Hand-over note: bench holder for hobby and school workshops

I spent the day with a buyer who supplies electronics hobbyists, model makers and schools. Their customers solder, glue and paint small things and run out of hands. They want a helping hands stand: a free-standing bench stand with two adjustable spring clips that hold a small circuit board, two wire ends or a model part. It has no lens, lamp or iron rest. They'd take 60,000 a year.

What they need:

- It stands on any bench without being fixed, on no more than 65 x 65 mm.
- With the clips upright, their tips are 120 to 180 mm above the bench, under a bench magnifier.
- It weighs 320 g at most, so that three go in a 1 kg parcel.
- Either clip holds 50 g at any setting, without slipping or tipping.
- Each clip spins right round and swings through at least 150 degrees. Two wire ends can be brought together tip to tip.
- Both clips can be shifted together by 80 mm sideways without releasing the work.
- Everything is set with bare fingers and stays where it is put.
- The clips open 10 mm at the tips, grip with at least 4 N there, and need no more than 20 N from the thumb.
- It is used indoors, among flux and solder splashes. A hot iron at 400 °C will touch the clips and whatever is near them.

Nothing else has to fit it, and no product standard was named.

It will sell at about 10 euros, so our works cost should stay under 3 euros.

We have presses, lathes, cold headers, drilling and an assembly room. Within reach are plastics moulders, zinc and aluminium die casters, sand foundries, extruders, laser cutters, spring makers, heat treaters, platers, paint shops and fastener stockists.

---

## What 50 g does to a small stand

The load is only 0.5 N, but it can sit far out. A clip and its link reach 74 mm from the bar that carries them. With that bar slid right over and the arm stretched sideways, the load is 179 mm from the centre. The lowest joint then sees 0.5 N x 179 mm plus about 32 N mm from the arms' own weight: 0.12 N m, or about 0.14 N m if the lowest link leans the same way. That sets the grip of the joints. Tipping sets the foot.

Fingers load the stand harder than the work does. I take 0.5 N m on a clamping nut and 0.2 N m on a small thumb screw.

## Layout

A heavy foot carries a short column. A clamped link joins the column to a hub, a crossbar slides through the hub, and a link at each end of the bar carries a clip.

| Question | Taken | Alternative | Why it loses |
|---|---|---|---|
| Foot | iron casting, foot and column in one | 65 x 65 x 6 steel plate, 199 g, with a post | weighs about as much as the casting, but adds a post and a joint to the cost |
| Aiming | two plates pinching two balls | flexible neck | springs back when let go |
| | | a socket and screw for each ball | six screws where three do |
| Sideways shift | sliding bar | fixed bar, 40 mm links swung over | each clip is reset separately, and the load's arm grows from 74 to 97 mm |
| Finger nut | pressed cup round a bought hex nut | forged and tapped wing nut | the cost aim: 180,000 a year to forge and tap |

Upright, the heights add up from the bench: 50 to the base ball, 17 to the hub ball, 13 to the bar, 17 to the clip ball and 57 to the tips, 154 mm in all. The bar's balls are 115 mm apart, twice 57.5, so clips laid inwards meet with 1 mm between their tips.

## A foot that fits a parcel

The foot is 55 x 55 x 8 mm. It is U-shaped, because filling the 20.5 mm gap between the toes would add about 42 g near the middle and pass 320 g. The bar stands 15 mm ahead of the column's front, above the toes.

With the clips upright and the bar slid right over, moments about the foot's side edge are:

- holding: 229 g x 27.5 mm = 6,300 g mm
- tipping: 50 g x 77 mm plus 59 g of bar, links and clips x 20 mm = 5,000 g mm

It stands. With the arm stretched sideways as well, the load alone gives 50 x 151 = 7,600 g mm, and it tips. With the clips upright but the bar turned to point backwards, the heel is the edge: 50 x 71 + 59 x 14 = 4,400 g mm against about 4,600, too close to count on. With the arm stretched sideways, even a 65 mm foot at 320 g would be on the edge of tipping. Before release the foot must grow to that size and the reach must shrink until 50 g holds at any setting, since the stand could tip over with freshly soldered work in a clip. The model doesn't have either change yet: it still has the 55 mm foot and the full reach.

## Joints that stay put

The balls are 5 mm, on 3 mm necks. Each sits 0.65 mm deep in two opposed seats, whose 3 mm holes are coined to the ball's shape. An M4 screw midway between the balls pulls the plates together. They never touch, so the balls take all the force.

- Tension: 0.5 N m / (0.2 x 4 mm) = 625 N, so about 310 N on each ball, or 405 N square to each sloping seat.
- Slip, at a friction of 0.15: 2 seats x 0.15 x 405 N x 1.6 mm = 0.19 N m, against 0.14 needed.
- Plate bending at the screw hole: 310 N x 8.5 mm / 3.7 mm³ = about 710 MPa. Soft steel would bend, so the plates are hardened.

The bar is 5.5 mm in a 5.6 mm hole. An M3 thumb screw presses it against the far wall with about 330 N. The bar's balls are smaller than the bar, so one end passes through the hub.

## Clips

Folded steel jaws turn on a rivet and take a hot iron. A torsion spring round the rivet pushes their rear ends apart. It gives 2.5 N mm a degree and sits wound by 39 degrees: 97 N mm, or 4.9 N at tips 20 mm out. At 35.5 degrees the thumb pad's rim meets the fixed jaw, with the tips 12 mm apart. The thumb then needs 186 N mm / 10.8 mm = 17 N.

## Materials and processes at 60,000 a year

| Piece (count) | Material | Process | What it asks of the shape |
|---|---|---|---|
| Base (1) | grey iron, painted | green sand casting; one hole drilled and reamed | flat underside as parting face, 1.5 to 5 degrees of draft, no core |
| Base stud, hub, crossbar (1 each) | 11SMnPb30 | turned from bar; hub cross drilled and tapped | necks wide enough for the tool |
| Link plate (6) | C45 | blanked, dished, coined, hardened | webs thicker than the strip |
| Clamp screw (3), hub screw (1) | C10C | headed, head pinched flat, thread rolled | thread ends short of the head |
| Clip stud (2) | C10C | ball headed, neck and knurl rolled | die parts at the ball's equator |
| Rivet (2) | C10C | headed | hollow tip to flare |
| Wing nut (3), fixed and moving jaws (2 each) | DC01 | blanked and folded | one thickness, round bends |
| Spring (2) | music wire | coiled, stress relieved, oiled | straight legs |

The bright steel pieces are nickel-plated against flux, the springs oiled. The one bought part is the ISO 4032 M4 hex nut.

## Order of assembly

1. Lay the spring in the fixed jaw, add the moving jaw, push the rivet through and flare it. Crimp the tail round the clip stud.
2. Crimp a hex nut into each wing cup.
3. Slide the bar through the hub and run in the hub screw.
4. Press the base stud into the painted casting.
5. Hold the hub in a jig, close the middle link round its two balls, then do the same at each end of the bar.

## Check against the brief

| Target | Verdict |
|---|---|
| Foot within 65 x 65 mm | met: 55 x 55 |
| Tips at 120 to 180 mm | met: 154 |
| 320 g | met: about 290 (iron 207, steel about 80), though I aimed for 260 |
| 50 g at any setting | missed: holds with the clips upright, the middle link straight and the bar set sideways, wherever it is slid, but is too close to call with the bar pointing backwards; tips at about 30 g with the arm stretched sideways, and at about 15 g with it stretched backwards and the middle link leaning back too |
| Spin, and swing of 150 degrees | met: full turn, about 240 |
| Tip to tip | met: 1 mm apart with the links upright, closed by leaning them |
| 80 mm sideways | met: 94 |
| Set by fingers, stays put | to be tested: about 26 N on each wing and 31 N on each edge of the hub screw's head; the grip rests on the friction |
| Opening, grip, thumb | met: 12 mm, 4.9 N, 17 N |
| Iron and flux | to be tested: every piece is metal, but a long touch would mark the foot's paint and could soften a spring, and flux could rust it through the oil; if the grip then falls below 4 N, the springs must be of stainless wire |
| 3 euros | not costed, which must be done before release; served by the casting with one machined hole, the pressed nut cups and one screw for two balls |

Weak spots:

- Half a turn of the nut frees a joint for aiming, but nearly a full turn lets a ball out, and the work drops. This stays open: the clamp screw needs a stop that holds the nut short of that.
- A plate would begin to set at roughly 0.9 N m on its nut, an estimate to be tested; if fingers reach that, the plate must be thicker.
- The spring has no arbor; the jaws guide it.
- Cast without a riser, the column's root may hide a little shrinkage.

design.py (build123d, millimetres) builds the pieces and their assembly, and ends with product, the parts list, where each made piece names the folder of its shop programs.

FILE: design.py
"""Helping hands stand: cast foot, three double ball links, a crossbar and two alligator clips."""

from math import acos, cos, degrees, radians, sin, sqrt

from build123d import *


# Base; y = 0 is the foot of the column's front face
FOOT_W, FOOT_H, FOOT_DRAFT = 55, 8, 5
TOE_L, HEEL_L, TOE_GAP = 35.5, 19.5, 20.5
TOE_R, HEEL_R, FOOT_EDGE_R = 6.5, 6, 1.5
COLUMN_W, COLUMN_H, COLUMN_TAPER = 23.5, 55.5, 3.5
COLUMN_D, COLUMN_DRAFT = 15, 1.5  # back of the column
COLUMN_EDGE_R, ROOT_R = 2, 3
STUD_Z, STUD_REACH = 50, 14  # the base ball: its height, and how far it stands ahead of y = 0
SINK_D, SINK_Y = 7, 1  # the countersink that leads the stud in and stops its shoulder: its diameter at that y
STUD_HOLE_D, STUD_HOLE_Y = 4, 10  # reamed blind hole, with 2.5 of iron behind its point

# Pieces with balls; lengths run from a ball's centre
BALL_D, BALL_FLAT_D, NECK_D, NECK_R = 5, 1.6, 3, 0.5
STUD_D, STUD_FLAT_D, STUD_NECK_L, STUD_CONE_L = 6, 3.2, 8, 12.5
STUD_L = STUD_REACH + STUD_HOLE_Y - 0.5  # shank
KNURL_D, KNURL_PITCH = STUD_HOLE_D + 0.01, 0.5  # the crests of the shank's straight knurl stand 0.15 over the hole and flatten in it; drawn smooth, at the mean diameter
HUB_D, HUB_NECK_L, HUB_CONE_L, HUB_H, HUB_CHAMFER = 10, 6, 7.5, 19, 0.7
BAR_D, BAR_L, BAR_NECK_L, BAR_CONE_L = 5.5, 115, 6, 7
BAR_RISE, BAR_HOLE_D = 13, 5.6
BAR_AHEAD = 0.8  # the bar lies ahead of the hub's axis, which leaves one diameter of thread behind it
STEM_D, STEM_FREE = 3.5, 10  # a clip's stem, and its bare length below the tail
STEM_NECK_L, STEM_L, LEAD_W, LEAD_L = 3.5, 21, 0.3, 0.8  # neck between the plates, stem in the tail and lead-ins
STEM_KNURL_L = 8  # the tail is crimped into a diamond knurl on the stem, which is drawn smooth

# Link plate, hardened so that it springs and keeps the clamp tight; its seats are dished toward the balls
PLATE_T, PLATE_W, PLATE_EDGE_R, SEAT_PITCH = 1.9, 10.5, 0.4, 17
SEAT_D, DISH_D, DISH_H, DISH_R, SCREW_HOLE_D = 3, 9, 0.7, 3, 4.3
COIN = 0.2  # each seat's edge is coined this deep to the ball's shape, so that the ball lies 0.65 deep on a smooth land
LINK_HALF = sqrt(BALL_D**2 - SEAT_D**2) / 2 - COIN + DISH_H + PLATE_T  # from the balls to a plate's outer face

# Thumb screws, ISO metric coarse: thread, pitch, length, and the paddle's width, height and thickness
CLAMP_SCREW = dict(d=4, pitch=0.7, length=16, w=8, h=7, t=1.6)
HUB_SCREW = dict(d=3, pitch=0.5, length=10, w=6.5, h=6, t=1.3)
SHOULDER, SHOULDER_H = 1, 0.8  # shoulder under the paddle

# Wing nut: a hex nut under two lips in a pressed cup with two lobed wings; outline points are (radius, height)
NUT_AF, NUT_H, NUT_CHAMFER = 7, 3.2, 0.6  # ISO 4032 M4
CUP_T, CUP_R, CUP_DEPTH = 0.91, 1.35, 12
RIM_H, RIM_HALF = CUP_T + NUT_H, 2.6
LIP_HALF, LIP_W, LIP_T = 2, 0.7, 0.7  # a lip's half length, how far it reaches over the nut, and its thickness once it is closed
WING_LEAN, LOBE_LEAN = 29, 15
WING_TIP, LOBE = (10, 10.2), [(6.8, 11.3), (3.6, 8.6), (4.1, 5.6)]

# Clip; x runs from the rivet to the tips, heights count from a jaw's back
JAW_T, JAW_R, JAW_ANGLE = 0.46, 1.4, 20
PIVOT_H, EAR_R, EAR_H = 4.8, 5.2, 6.5
FIXED_HALF, MOVING_HALF, BITE_HALF, TIP_HALF, TAPER_HALF = 4.2, 3.65, 2.9, 1.8, 3.9  # widths
TEETH, TOOTH_X, TOOTH_PITCH, TOOTH_H, TOOTH_PLAY, TIP_X = 5, 8.8, 2.2, 0.9, 0.08, 20
THROAT_X, THROAT_H, WALL_H, LEVER_H = 7.3, 2.6, 3.3, 2
TAPER_X, TAIL_X, TUBE_X, TAIL_END = -12, -16, -18.5, -27
TAIL_R, SEAM = STEM_D / 2 + JAW_T, 0.1
PAD_X, PAD_R, PAD_BLEND_R, PAD_LIP_H = -10.8, 4.1, 1, 1.7  # round thumb pad
RIVET_D, RIVET_HOLE_D, RIVET_HEAD_D, RIVET_HEAD_H = 1.6, 1.75, 2.7, 0.5
FLARE_D, FLARE_H, HOLLOW_D, HOLLOW_DEPTH = 2.5, 0.3, 1, 0.6  # flared end

# Spring, of music wire: 2.5 N mm a degree, 5 N at the shut tips, 0.65 of its tensile strength at the lever's stop. The coil fills the room
# between the jaws' backs and ears, and its legs' tips are seated in the thumb pad's rim and in the shoulder before the tail
WIRE_D, COIL_R, COIL_PITCH, COIL_TURNS = 1.1, 3.4, 1.12, 4  # spring
LEG_L, LEG_SPLAY, PRELOAD = 12.9, 11.4, 39
COIL_WRAP = 360 * COIL_TURNS + 180 - 2 * LEG_SPLAY
COIL_W = COIL_PITCH * COIL_WRAP / 360

HUB_TURN, CLIP_LEANS = 4, (0, -2)
SCREW_TURNS, NUT_TURNS, HUB_SCREW_TURN = (50, 0, 0), (25, -27, -25), 110

UP = (Align.CENTER, Align.CENTER, Align.MIN)
DOWN = (Align.CENTER, Align.CENTER, Align.MAX)


def pointed(d, length):
    """The end of a shank with its lead-in, as (radius, z)."""
    return [(d / 2, length - LEAD_L), (d / 2 - LEAD_W, length)]


STUD_SHOULDER = [(d / 2, STUD_REACH + SINK_Y + (SINK_D - d) / 2) for d in (STUD_D, KNURL_D)]
STUD_SHANK = [(NECK_D / 2, STUD_NECK_L), (STUD_D / 2, STUD_CONE_L), *STUD_SHOULDER, *pointed(KNURL_D, STUD_L)]
HUB_SHANK = [(NECK_D / 2, HUB_NECK_L), (HUB_D / 2, HUB_CONE_L), (HUB_D / 2, HUB_H - HUB_CHAMFER), (HUB_D / 2 - HUB_CHAMFER, HUB_H)]
BAR_SHANK = [(NECK_D / 2, BAR_NECK_L), (BAR_D / 2, BAR_CONE_L), (BAR_D / 2, BAR_L / 2)]
STEM_SHANK = [(NECK_D / 2, STEM_NECK_L), (STEM_D / 2, STEM_NECK_L), *pointed(STEM_D, STEM_L)]


def ball_arcs(neck_r, flat_d=BALL_FLAT_D):
    """Outline of a ball at the origin, from its flat end up, and of its blend into the neck."""
    r = BALL_D / 2
    slope = degrees(acos((neck_r + NECK_R) / (r + NECK_R)))
    with BuildLine():
        ball = ThreePointArc((flat_d / 2, -sqrt(r**2 - flat_d**2 / 4)), (r, 0), Vector(r, 0).rotate(Axis.Z, slope))
        blend = JernArc(ball @ 1, ball % 1, NECK_R, -slope)
    return ball, blend


def ball_pin(shank, flat_d=BALL_FLAT_D):
    """A ball with a shank along +z, given as (radius, z) from the neck's end on."""
    ball, blend = ball_arcs(shank[0][0], flat_d)
    with BuildPart() as pin:
        with BuildSketch(Plane.XZ):
            with BuildLine():
                add([ball, blend])
                Polyline(blend @ 1, *shank, (0, shank[-1][1]), (0, (ball @ 0).Y), ball @ 0)
            make_face()
        revolve(axis=Axis.Z)
    return pin.part


def base_casting():
    """A U-shaped foot, and a round-topped column that closes the gap between the toes."""
    taper = radians(COLUMN_TAPER)
    crown_r = (COLUMN_W / 2 * cos(taper) - COLUMN_H * sin(taper)) / (1 - sin(taper))
    with BuildPart() as base:
        with BuildSketch() as plan:
            with Locations((0, HEEL_L)):
                Rectangle(FOOT_W, HEEL_L + TOE_L, align=(Align.CENTER, Align.MAX))
            with Locations((0, COLUMN_D / 2)):
                Rectangle(TOE_GAP, HEEL_L + TOE_L, align=(Align.CENTER, Align.MAX), mode=Mode.SUBTRACT)
            fillet(plan.vertices().group_by(Axis.Y)[0], TOE_R)
            fillet(plan.vertices().group_by(Axis.Y)[-1], HEEL_R)
            fillet(plan.vertices().filter_by_position(Axis.Y, 0, COLUMN_D / 2), 1)
        extrude(amount=FOOT_H, taper=FOOT_DRAFT)
        foot = fillet(base.edges().group_by(Axis.Z)[-1], FOOT_EDGE_R)
        with BuildPart() as column:
            with BuildSketch(Plane.XZ):
                with BuildLine():
                    crown = CenterArc((0, COLUMN_H - crown_r), crown_r, COLUMN_TAPER, 180 - 2 * COLUMN_TAPER)
                    Polyline(crown @ 0, (COLUMN_W / 2, 0), (-COLUMN_W / 2, 0), crown @ 1)
                make_face()
            extrude(amount=-COLUMN_D)
            draft(column.faces().filter_by(Axis.Y), Plane.XY, COLUMN_DRAFT)
            rims = column.faces().sort_by(SortBy.AREA)[-2:].edges()
            fillet(rims.filter_by_position(Axis.Z, 1, COLUMN_H), COLUMN_EDGE_R)
        fillet(new_edges(foot, column.part, combined=base.part).filter_by_position(Axis.Z, 0.1, COLUMN_H), ROOT_R)
    return base.part


def make_base():
    with BuildPart() as base:
        add(base_casting())
        with Locations(Pos(0, SINK_Y, STUD_Z) * Rot(X=90)):
            CounterSinkHole(STUD_HOLE_D / 2, SINK_D / 2, STUD_HOLE_Y - SINK_Y, 90)
        with Locations(Pos(0, STUD_HOLE_Y, STUD_Z) * Rot(X=-90)):
            Cone(STUD_HOLE_D / 2, 0, 0.3 * STUD_HOLE_D, align=UP, mode=Mode.SUBTRACT)
    return base.part


def make_base_stud():
    return ball_pin(STUD_SHANK, STUD_FLAT_D)


def make_clip_stud():
    return ball_pin(STEM_SHANK)


def make_hub():
    with BuildPart() as hub:
        add(ball_pin(HUB_SHANK))
        with Locations(Plane.YZ.shift_origin((0, -BAR_AHEAD, BAR_RISE))):
            Hole(BAR_HOLE_D / 2)
        with BuildSketch(Plane.XZ), Locations((0, BAR_RISE)):
            Circle(HUB_SCREW["d"] / 2)
        extrude(amount=-HUB_D / 2, mode=Mode.SUBTRACT)
    return hub.part


def make_crossbar():
    with BuildPart() as bar:
        with Locations((0, 0, -BAR_L / 2)):
            add(ball_pin(BAR_SHANK))
        mirror(about=Plane.XY)
    return bar.part


def make_link_plate():
    with BuildPart() as plate:
        with BuildSketch():
            SlotCenterToCenter(SEAT_PITCH, PLATE_W)
        extrude(amount=PLATE_T)
        for z, mode in ((PLATE_T, Mode.ADD), (0, Mode.SUBTRACT)):
            with Locations((0, 0, z)), GridLocations(SEAT_PITCH, 0, 2, 1):
                Cone(DISH_D / 2, SEAT_D / 2, DISH_H, align=UP, mode=mode)
        fillet(plate.edges().filter_by(GeomType.CIRCLE).filter_by(lambda edge: abs(edge.radius - DISH_D / 2) < 0.01), DISH_R)
        fillet(plate.faces().sort_by(Axis.Z)[0].outer_wire().edges(), PLATE_EDGE_R)
        with GridLocations(SEAT_PITCH, 0, 2, 1):
            Hole(SEAT_D / 2)
            with Locations((0, 0, LINK_HALF)):
                Sphere(BALL_D / 2, mode=Mode.SUBTRACT)
        Hole(SCREW_HOLE_D / 2)
    return plate.part


def paddle_outline(d, w, h):
    """Half outline of a thumb screw's shoulder and paddle, as (radius, z)."""
    r = d / 2 + SHOULDER
    with BuildLine() as outline:
        FilletPolyline((r, SHOULDER_H), (w / 2, 2 * SHOULDER_H), (w / 2, h), (0, h), radius=(SHOULDER_H, 0.4 * w))
        Polyline((0, 0), (r, 0), (r, SHOULDER_H))
    return outline.wire()


def thumb_screw(d, pitch, length, w, h, t):
    with BuildPart() as screw:
        with BuildSketch(Plane.XZ):
            with BuildLine():
                add(paddle_outline(d, w, h))
                Line((0, 0), (0, h))
            make_face()
        revolve(axis=Axis.Z)
        Box(2 * w, t, 3 * h, mode=Mode.INTERSECT)
        Cylinder(d / 2 + SHOULDER, SHOULDER_H, align=UP)
        Cylinder(d / 2, length, align=DOWN)
        chamfer(screw.edges().sort_by(Axis.Z)[0], pitch / 2)
    return screw.part


def make_clamp_screw():
    return thumb_screw(**CLAMP_SCREW)


def make_hub_screw():
    return thumb_screw(**HUB_SCREW)


def make_hex_nut():
    with BuildPart() as nut:
        Cylinder(NUT_AF / 2 + NUT_CHAMFER, NUT_H, align=UP)
        chamfer(nut.edges().filter_by(GeomType.CIRCLE), NUT_CHAMFER)
        with BuildSketch():
            RegularPolygon(NUT_AF / 2, 6, major_radius=False)
        extrude(amount=NUT_H, mode=Mode.INTERSECT)
        Hole(CLAMP_SCREW["d"] / 2)
    return nut.part


def cup_form(inset, side_lean=0):
    """The solid that the cup's sheet wraps, less inset all round: a pocket for the nut, whose four sides flare into the lobes."""
    with BuildPart() as cup:
        for side, depth in (((side_lean, 0), RIM_H + 1), ((LOBE_LEAN, RIM_H), CUP_DEPTH)):
            with BuildPart() as stage:
                with Locations((0, 0, inset)):
                    Box(3 * CUP_DEPTH, 3 * CUP_DEPTH, depth - inset, align=UP)
                for i, (lean, foot) in enumerate(2 * [(WING_LEAN, CUP_T), side, side]):
                    wall = Plane(Rot(Z=60 * i) * Pos(NUT_AF / 2, 0, foot) * Rot(Y=90 + lean))
                    split(bisect_by=wall.offset(CUP_T - inset), keep=Keep.BOTTOM)
                fillet(stage.edges().filter_by_position(Axis.Z, -1, depth - 1), CUP_R - inset)
    return cup.part


def trimmed_cup(sheet, lip_h=0):
    """Outlines the wings, the rim between them, the lips while they stand open, and the screw hole."""
    with BuildPart() as cup:
        add(sheet)
        with BuildSketch(Plane.XZ):
            with BuildLine():
                Polyline((RIM_HALF, RIM_H), (0, RIM_H), (0, 0), (WING_TIP[0], 0), WING_TIP)
                Spline(WING_TIP, *LOBE, (RIM_HALF, RIM_H), tangents=((-1, 0.6), (-1, 0)), tangent_scalars=(1, 1))
            make_face()
            Rectangle(LIP_HALF, RIM_H + lip_h, align=Align.MIN)
            mirror(about=Plane.YZ)
        extrude(amount=CUP_DEPTH, both=True, mode=Mode.INTERSECT)
        Hole(SCREW_HOLE_D / 2)
    return cup.part


def make_wing_nut():
    """The cup, with its four sides crimped upright onto the nut's flats, and its two lips closed over the nut's top."""
    with BuildPart() as sheet:
        add(cup_form(0))
        add(cup_form(CUP_T), mode=Mode.SUBTRACT)
        with BuildSketch(Plane.XY.offset(CUP_T)):
            RegularPolygon(NUT_AF / 2, 6, major_radius=False, rotation=30)
        extrude(amount=NUT_H, mode=Mode.SUBTRACT)
    with BuildPart() as nut:
        with BuildSketch(Plane.XY.offset(RIM_H)) as rim:
            RegularPolygon(NUT_AF / 2 + CUP_T / cos(radians(LOBE_LEAN)), 6, major_radius=False, rotation=30)
            fillet(rim.vertices(), CUP_R)
        extrude(amount=LIP_T)
        fillet(nut.edges().group_by(Axis.Z)[-1], 0.9 * LIP_T)
        Hole(NUT_AF / 2 - LIP_W)
        Box(2 * LIP_HALF, 2 * CUP_DEPTH, 2 * CUP_DEPTH, mode=Mode.INTERSECT)
        add(trimmed_cup(sheet.part))
    return nut.part


def jaw_form(half, rear, inset, pad=False):
    """The solid that a jaw's sheet wraps, less inset all round; half is its half width at the ears, rear its side behind them."""
    side = [*rear, (EAR_R, half), (TOOTH_X, BITE_HALF), (TIP_X, TIP_HALF)]
    with BuildPart() as form:
        with BuildSketch(Plane.XY.offset(inset - PIVOT_H)) as plan:
            Polygon(*[(x, -y) for x, y in side], *side[::-1], align=None)
            fillet(plan.vertices().filter_by_position(Axis.X, -EAR_R - 1, TOOTH_X + 1), 2 * EAR_R)
            fillet(plan.vertices().group_by(Axis.X)[-1], TIP_HALF - 0.2)
            if pad:
                with Locations((PAD_X, 0)):
                    Circle(PAD_R)
                fillet(plan.vertices().filter_by_position(Axis.X, PAD_X, -EAR_R), PAD_BLEND_R)
            offset(amount=-inset)
        extrude(amount=EAR_H + 1 - inset)
        fillet(form.edges().group_by(Axis.Z)[0], JAW_R - inset)
    return form.part


def moving_form(inset):
    return jaw_form(MOVING_HALF, [(PAD_X, MOVING_HALF)], inset, pad=True)


def fixed_form(inset, crimped=False):
    """The fixed jaw's form, which narrows into a round-bottomed tail; crimped, the tail is a tube."""
    centre, r = (0, TAIL_R - PIVOT_H), TAIL_R - inset
    arc = degrees(acos(SEAM / r))
    with BuildPart() as form:
        add(jaw_form(FIXED_HALF, [(TAIL_X, TAPER_HALF), (-EAR_R, FIXED_HALF)], inset))
        split(bisect_by=Plane.YZ.offset(TAPER_X))
        with BuildSketch(Plane.YZ.offset(TAIL_X), mode=Mode.PRIVATE) as tail:
            with BuildLine():
                bottom = CenterArc(centre, r, 0, -arc)
                wall = CenterArc(centre, r, 0, arc) if crimped else Line(bottom @ 0, (r, EAR_H + 1 - PIVOT_H))
                mirror(about=Plane.YZ)
                for end in (bottom @ 1, wall @ 1):
                    Line(end, (-end.X, end.Y))
            make_face()
        loft([form.faces().sort_by(Axis.X)[0], tail.sketch.face()], ruled=True)
        extrude(tail.sketch, amount=TAIL_END - 3 - TAIL_X, dir=(1, 0, 0))
    return form.part


def tooth_line(phase):
    """Tips and roots of a jaw's teeth, about the line that halves the jaws' angle."""
    teeth = [Vector(TOOTH_X + i * TOOTH_PITCH / 2, phase * (-1) ** i * TOOTH_H / 2) for i in range(2 * TEETH)]
    teeth += [Vector(teeth[-1].X + TOOTH_PITCH / 4, 0), Vector(TIP_X + 1, 0)]
    return [(p - Vector(0, TOOTH_PLAY / 2)).rotate(Axis.Z, -JAW_ANGLE / 2) for p in teeth]


def trimmed_jaw(sheet, phase, rear):
    """Outlines the teeth, throat, ears, rivet holes, and the rear, given as (x, height)."""
    behind = [(THROAT_X, THROAT_H), (0, THROAT_H), *rear, (rear[-1][0], -1), (TIP_X + 1, -1)]
    with BuildPart() as jaw:
        add(sheet)
        with BuildSketch(Plane.XZ):
            Polygon(*tooth_line(phase)[::-1], *[(x, h - PIVOT_H) for x, h in behind], align=None)
            with Locations((0, EAR_H - EAR_R - PIVOT_H)):
                Circle(EAR_R)
            Circle(RIVET_HOLE_D / 2, mode=Mode.SUBTRACT)
        extrude(amount=2 * FIXED_HALF, both=True, mode=Mode.INTERSECT)
    return jaw.part


def trimmed_fixed_jaw(sheet, tail_h):
    return trimmed_jaw(sheet, -1, [(0, WALL_H), (TAPER_X, WALL_H), (TUBE_X, tail_h), (TAIL_END, tail_h)])


def make_fixed_jaw():
    with BuildPart() as sheet:
        add(fixed_form(0, crimped=True))
        add(fixed_form(JAW_T, crimped=True), mode=Mode.SUBTRACT)
        with Locations((0, 0, TAIL_R - PIVOT_H)):
            Box(-3 * TAIL_END, SEAM, EAR_H, align=UP, mode=Mode.SUBTRACT)
    return trimmed_fixed_jaw(sheet.part, 2 * TAIL_R + JAW_T)


def make_moving_jaw():
    with BuildPart() as sheet:
        add(moving_form(0))
        add(moving_form(JAW_T), mode=Mode.SUBTRACT)
    return trimmed_jaw(sheet.part, 1, [(0, LEVER_H), (PAD_X, LEVER_H), (PAD_X - PAD_R - 0.2, PAD_LIP_H)])


def make_rivet():
    with BuildPart() as rivet:
        Cylinder(RIVET_D / 2, 2 * FIXED_HALF)
        with Locations((0, 0, FIXED_HALF)):
            Cylinder(RIVET_HEAD_D / 2, RIVET_HEAD_H, align=UP)
        fillet(rivet.edges().sort_by(Axis.Z)[-1], 0.6 * RIVET_HEAD_H)
        with Locations((0, 0, -FIXED_HALF)):
            Cylinder(FLARE_D / 2, FLARE_H, align=DOWN)
        with Locations((0, 0, HOLLOW_DEPTH - FIXED_HALF)):
            Cylinder(HOLLOW_D / 2, HOLLOW_DEPTH + FLARE_H, align=DOWN, mode=Mode.SUBTRACT)
        fillet(rivet.edges().group_by(Axis.Z)[0], FLARE_H / 2)
    return rivet.part


def spring_path():
    """The wire's centre line: a coil about z, and two legs that point to -x."""
    with BuildLine() as path:
        helix = Helix(COIL_PITCH, COIL_W, COIL_R, mode=Mode.PRIVATE).moved(Pos(Z=-COIL_W / 2) * Rot(Z=LEG_SPLAY - 90))
        first, last = PolarLine(helix @ 0, LEG_L, 180 + LEG_SPLAY), PolarLine(helix @ 1, LEG_L, 180 - LEG_SPLAY)
        Spline([helix @ (i / 50) for i in range(51)], tangents=(-(first % 0), last % 0), tangent_scalars=(1, 1))
    return path.wire()


def make_spring():
    path = spring_path()
    with BuildPart() as spring:
        with BuildSketch(Plane(path @ 0, z_dir=path % 0)):
            Circle(WIRE_D / 2)
        sweep(path=path)
    return spring.part


if __name__ == "__main__":
    base, base_stud, plate, clamp_screw, nut = make_base(), make_base_stud(), make_link_plate(), make_clamp_screw(), make_wing_nut()
    hex_nut, hub, hub_screw, bar, clip_stud = make_hex_nut(), make_hub(), make_hub_screw(), make_crossbar(), make_clip_stud()
    fixed_jaw, moving_jaw, rivet, spring = make_fixed_jaw(), make_moving_jaw(), make_rivet(), make_spring()

    # A link's x runs from its lower ball to its upper one, and its z toward the wing nut
    base_ball = Pos(0, -STUD_REACH, STUD_Z)
    hub_ball = base_ball * Pos(Z=SEAT_PITCH) * Rot(Z=HUB_TURN)
    bar_centre = hub_ball * Pos(0, -BAR_AHEAD, BAR_RISE)
    bar_balls = [bar_centre * Pos(X=side * BAR_L / 2) for side in (-1, 1)]
    clip_balls = [ball * Pos(Z=SEAT_PITCH) * Rot(Y=lean) for ball, lean in zip(bar_balls, CLIP_LEANS)]
    links = [ball * Rot(Z=turn) * Rot(Y=-90) * Pos(X=SEAT_PITCH / 2) for ball, turn in zip([base_ball, *bar_balls], (0, 90, 90))]
    clips = [ball * Rot(Z=turn) * Rot(Y=-90) * Pos(STEM_FREE - TAIL_END, 0, PIVOT_H - TAIL_R) for ball, turn in zip(clip_balls, (180, 0))]
    pivots = [clip * Rot(X=turn) for clip, turn in zip(clips, (-90, 90))]
    coils = [clip * Rot(Y=JAW_ANGLE / 2) * Rot(X=90) for clip in clips]
    nuts = [link * Pos(Z=LINK_HALF) * Rot(Z=turn) for link, turn in zip(links, NUT_TURNS)]
    lock = bar_centre * Rot(X=-90)

    assembly = Compound(children=[
        Location() * base,  # Base-1
        base_ball * Rot(X=-90) * base_stud,  # Base stud-1
        *[link * Rot(X=turn) * Pos(Z=-LINK_HALF) * plate for link in links for turn in (0, 180)],  # Link plate
        *[link * Rot(X=180) * Pos(Z=LINK_HALF) * Rot(Z=turn) * clamp_screw for link, turn in zip(links, SCREW_TURNS)],  # Clamp screw
        *[place * nut for place in nuts],  # Wing nut
        *[place * Pos(Z=CUP_T) * Rot(Z=30) * hex_nut for place in nuts],  # Hex nut
        hub_ball * hub,  # Hub-1
        lock * Pos(Z=BAR_D / 2 + HUB_SCREW["length"]) * Rot(Z=HUB_SCREW_TURN) * hub_screw,  # Hub screw-1
        bar_centre * Rot(Y=90) * bar,  # Crossbar-1
        *[ball * clip_stud for ball in clip_balls],  # Clip stud
        *[clip * fixed_jaw for clip in clips],  # Fixed jaw
        *[clip * Rot(Y=JAW_ANGLE) * Rot(X=180) * moving_jaw for clip in clips],  # Moving jaw
        *[pivot * rivet for pivot in pivots],  # Rivet
        *[coil * spring for coil in coils],  # Spring
    ])

    STRIP, WIRE, ROD = "steel DC01", "cold-heading steel C10C", "free-cutting steel 11SMnPb30"
    PLACES, SIDES = ("middle", "left", "right"), [(1, "left"), (2, "right")]
    NECK_LEAN, STEM_LEAN, SPIN, SLACK, JAW_OPEN = [-9, 9], [-5, 5], [-180, 180], 180, 35.5
    BAR_SLIDE = (BAR_L - PLATE_W - HUB_D) / 2

    def way(place, axis="z"):
        return getattr(place, axis + "_axis").direction

    def piece(name, material, finish="nickel", **more):
        return {name: {"folder": name.lower().replace(" ", "_"), "material": material, "finish": finish, **more}}

    def thread(male, screw, start, end):
        return [{"male": male, "d": screw["d"], "pitch": screw["pitch"], "from": start, "to": end}]

    def joint(name, kind, on, moves, at, axis, **more):
        return {"name": name, "type": kind, "on": on, "moves": moves, "at": at.position, "axis": axis, **more}

    def unscrews(name, on, at, screw, travel):
        return joint(name, "screw", on, name, at, way(at), pitch=screw["pitch"], range=[0, round(360 * travel / screw["pitch"])], comes_out=True)

    def ball(name, on, moves, at, axis, link, copy, tilt=NECK_LEAN, lean=NECK_LEAN, turn=SPIN):
        """A ball between the plates of one link; it moves once that link's nut is slack."""
        return joint(name, "ball", on, moves, at, axis, range={"tilt": tilt, "lean": lean, "turn": turn},
                     after={f"{PLACES[link]} nut": SLACK}, holds_by=[f"Link plate-{2 * link + 2}", copy])

    def put(copy, direction, travel):
        return {"put": [copy], "from": direction, "travel": travel}

    def link_steps(i):
        out = way(links[i])
        return [put(f"Link plate-{2 * i + 1}", -out, 15), put(f"Link plate-{2 * i + 2}", out, 15),
                put(f"Clamp screw-{i + 1}", -out, 20), put(f"@{PLACES[i]} wing nut", out, 15)]

    def both(joint_name, left, right):
        return {f"left {joint_name}": left, f"right {joint_name}": right}

    along_bar, leg_tips = way(bar_centre, "x"), sorted((spring_path() @ 0, spring_path() @ 1), key=lambda tip: tip.Y)

    product = {
        "name": "Helping hands stand",
        "yearly": 60000,
        "pieces": {
            **piece("Base", "cast iron", "#24262e paint"),  # the pebbly skin of paint on sand-cast iron is drawn smooth
            **piece("Base stud", ROD),
            **piece("Link plate", "steel C45"),
            **piece("Clamp screw", WIRE, threads=thread(True, CLAMP_SCREW, [0, 0, -CLAMP_SCREW["pitch"]], [0, 0, -CLAMP_SCREW["length"]])),
            **piece("Wing nut", STRIP, set=True),
            "Hex nut": {"bought": "ISO4032 M4", "finish": "nickel"},
            **piece("Hub", ROD, threads=thread(False, HUB_SCREW, [0, HUB_D / 2, BAR_RISE], [0, BAR_HOLE_D / 2 - BAR_AHEAD, BAR_RISE])),
            **piece("Hub screw", WIRE, threads=thread(True, HUB_SCREW, [0, 0, -HUB_SCREW["pitch"]], [0, 0, -HUB_SCREW["length"]])),
            **piece("Crossbar", ROD),
            **piece("Clip stud", WIRE),
            **piece("Fixed jaw", STRIP, set=True),
            **piece("Moving jaw", STRIP),
            **piece("Rivet", WIRE, set=True),
            **piece("Spring", "spring steel", "steel", flexible=True),
        },
        "bodies": {
            "base": ["Base-1", "Base stud-1"],
            **{f"{place} link": [f"Link plate-{2 * i + 1}", f"Link plate-{2 * i + 2}"] for i, place in enumerate(PLACES)},
            **{f"{place} screw": [f"Clamp screw-{i + 1}"] for i, place in enumerate(PLACES)},
            **{f"{place} nut": [f"Wing nut-{i + 1}", f"Hex nut-{i + 1}"] for i, place in enumerate(PLACES)},
            "hub": ["Hub-1"], "hub screw": ["Hub screw-1"], "bar": ["Crossbar-1"],
            **{f"{side} clip": [f"Clip stud-{n}", f"Fixed jaw-{n}", f"Rivet-{n}", f"Spring-{n}"] for n, side in SIDES},
            **{f"{side} jaw": [f"Moving jaw-{n}"] for n, side in SIDES},
        },
        "joins": [
            ["Base stud-1", "Base-1", "press"],
            *[[f"Wing nut-{n}", f"Hex nut-{n}", "crimp"] for n in (1, 2, 3)],
            *[[f"Fixed jaw-{n}", f"Clip stud-{n}", "crimp"] for n, _ in SIDES],
            *[[f"Rivet-{n}", f"Fixed jaw-{n}", "stake"] for n, _ in SIDES],
        ],
        "joints": [
            ball("base ball", "base", "middle link", base_ball, [0, 1, 0], 0, "Base stud-1", lean=[-114, 55], turn=[-70, 70]),
            ball("hub ball", "middle link", "hub", hub_ball, [0, 0, 1], 0, "Hub-1", lean=[-113, 66]),
            unscrews("hub screw", "hub", lock, HUB_SCREW, (HUB_D - BAR_D) / 2 + BAR_AHEAD),
            joint("bar", "turn-slide", "hub", "bar", bar_centre, along_bar, range={"slide": [-BAR_SLIDE, BAR_SLIDE], "turn": SPIN},
                  after={"hub screw": SLACK}, holds_by=["Hub screw-1", "Crossbar-1"]),
            *[ball(f"{side} bar ball", "bar", f"{side} link", bar_balls[n - 1], along_bar, n, "Crossbar-1", tilt=swing)
              for (n, side), swing in zip(SIDES, ([-36, 216], [-216, 36]))],
            *[ball(f"{side} clip ball", f"{side} link", f"{side} clip", clip_balls[n - 1], [0, 0, 1], n, f"Clip stud-{n}", tilt=swing, lean=STEM_LEAN)
              for (n, side), swing in zip(SIDES, ([-147, 96], [-94, 148]))],
            *[joint(f"{place} screw", "hinge", f"{place} link", f"{place} screw", link, way(link)) for place, link in zip(PLACES, links)],
            *[unscrews(f"{place} nut", f"{place} screw", link, CLAMP_SCREW, CLAMP_SCREW["length"] - 2 * LINK_HALF - CUP_T) for place, link in zip(PLACES, links)],
            *[joint(f"{side} jaw", "hinge", f"{side} clip", f"{side} jaw", clips[n - 1], -way(clips[n - 1], "y"), range=[0, JAW_OPEN]) for n, side in SIDES],
        ],
        "stops": [{"joint": f"{side} jaw", "at": at, "between": [f"Moving jaw-{n}", f"Fixed jaw-{n}"]} for n, side in SIDES for at in (0, JAW_OPEN)],
        "springs": [{"copy": f"Spring-{n}", "from": [f"{side} clip", (coils[n - 1] * Pos(leg_tips[0])).position],
                     "to": [f"{side} jaw", (coils[n - 1] * Pos(leg_tips[1])).position]} for n, side in SIDES],
        "order": [
            *[{"group": f"{side} clip", "steps": [
                {"put": [f"Fixed jaw-{n}"]}, put(f"Spring-{n}", way(clips[n - 1]), 12), put(f"Moving jaw-{n}", way(clips[n - 1]), 15),
                put(f"Rivet-{n}", way(pivots[n - 1]), 12), put(f"Clip stud-{n}", -way(clip_balls[n - 1]), 15)]} for n, side in SIDES],
            *[{"group": f"{place} wing nut", "steps": [{"put": [f"Wing nut-{i + 1}"]}, put(f"Hex nut-{i + 1}", way(links[i]), 15)]}
              for i, place in enumerate(PLACES)],
            {"group": "beam", "steps": [{"put": ["Hub-1"]}, put("Crossbar-1", along_bar, 70), put("Hub screw-1", way(lock), 10)]},
            {"put": ["Base-1"]},
            put("Base stud-1", [0, -1, 0], 15),
            # A jig holds the beam, and then each clip, until its link is closed; it isn't listed
            put("@beam", [0, 0, 1], 20), *link_steps(0),
            put("@left clip", [0, 0, 1], 20), *link_steps(1),
            put("@right clip", [0, 0, 1], 20), *link_steps(2),
        ],
        "show": [
            {"move": {**both("nut", SLACK, SLACK), "hub screw": SLACK}, "seconds": 0.7},
            {"move": {"bar.turn": 55, **both("clip ball.tilt", 50, -50)}, "seconds": 1.4},
            {"move": {**both("nut", 0, 0), "hub screw": 0}, "seconds": 0.7},
            {"move": both("jaw", JAW_OPEN, JAW_OPEN), "seconds": 0.8},
            {"move": both("jaw", 0, 0), "seconds": 0.6},
            {"move": {**both("nut", SLACK, SLACK), "hub screw": SLACK}, "seconds": 0.5},
            {"move": {"bar.turn": 0, **both("clip ball.tilt", 0, 0)}, "seconds": 1},
            {"move": {**both("nut", 0, 0), "hub screw": 0}, "seconds": 0.5},
        ],
        "carries": [{"on": ["Fixed jaw-1"], "newtons": 0.5}, {"on": ["Fixed jaw-2"], "newtons": 0.5}],  # clips upright, wherever the bar is slid; an arm stretched right out sideways tips the stand at 0.3 N
        "spec": {"size": [125, None, 150], "grams": 260,
                 "loads": [{"joint": "middle nut", "newton_metres": 0.5}, {"joint": "hub screw", "newton_metres": 0.2}]},
    }
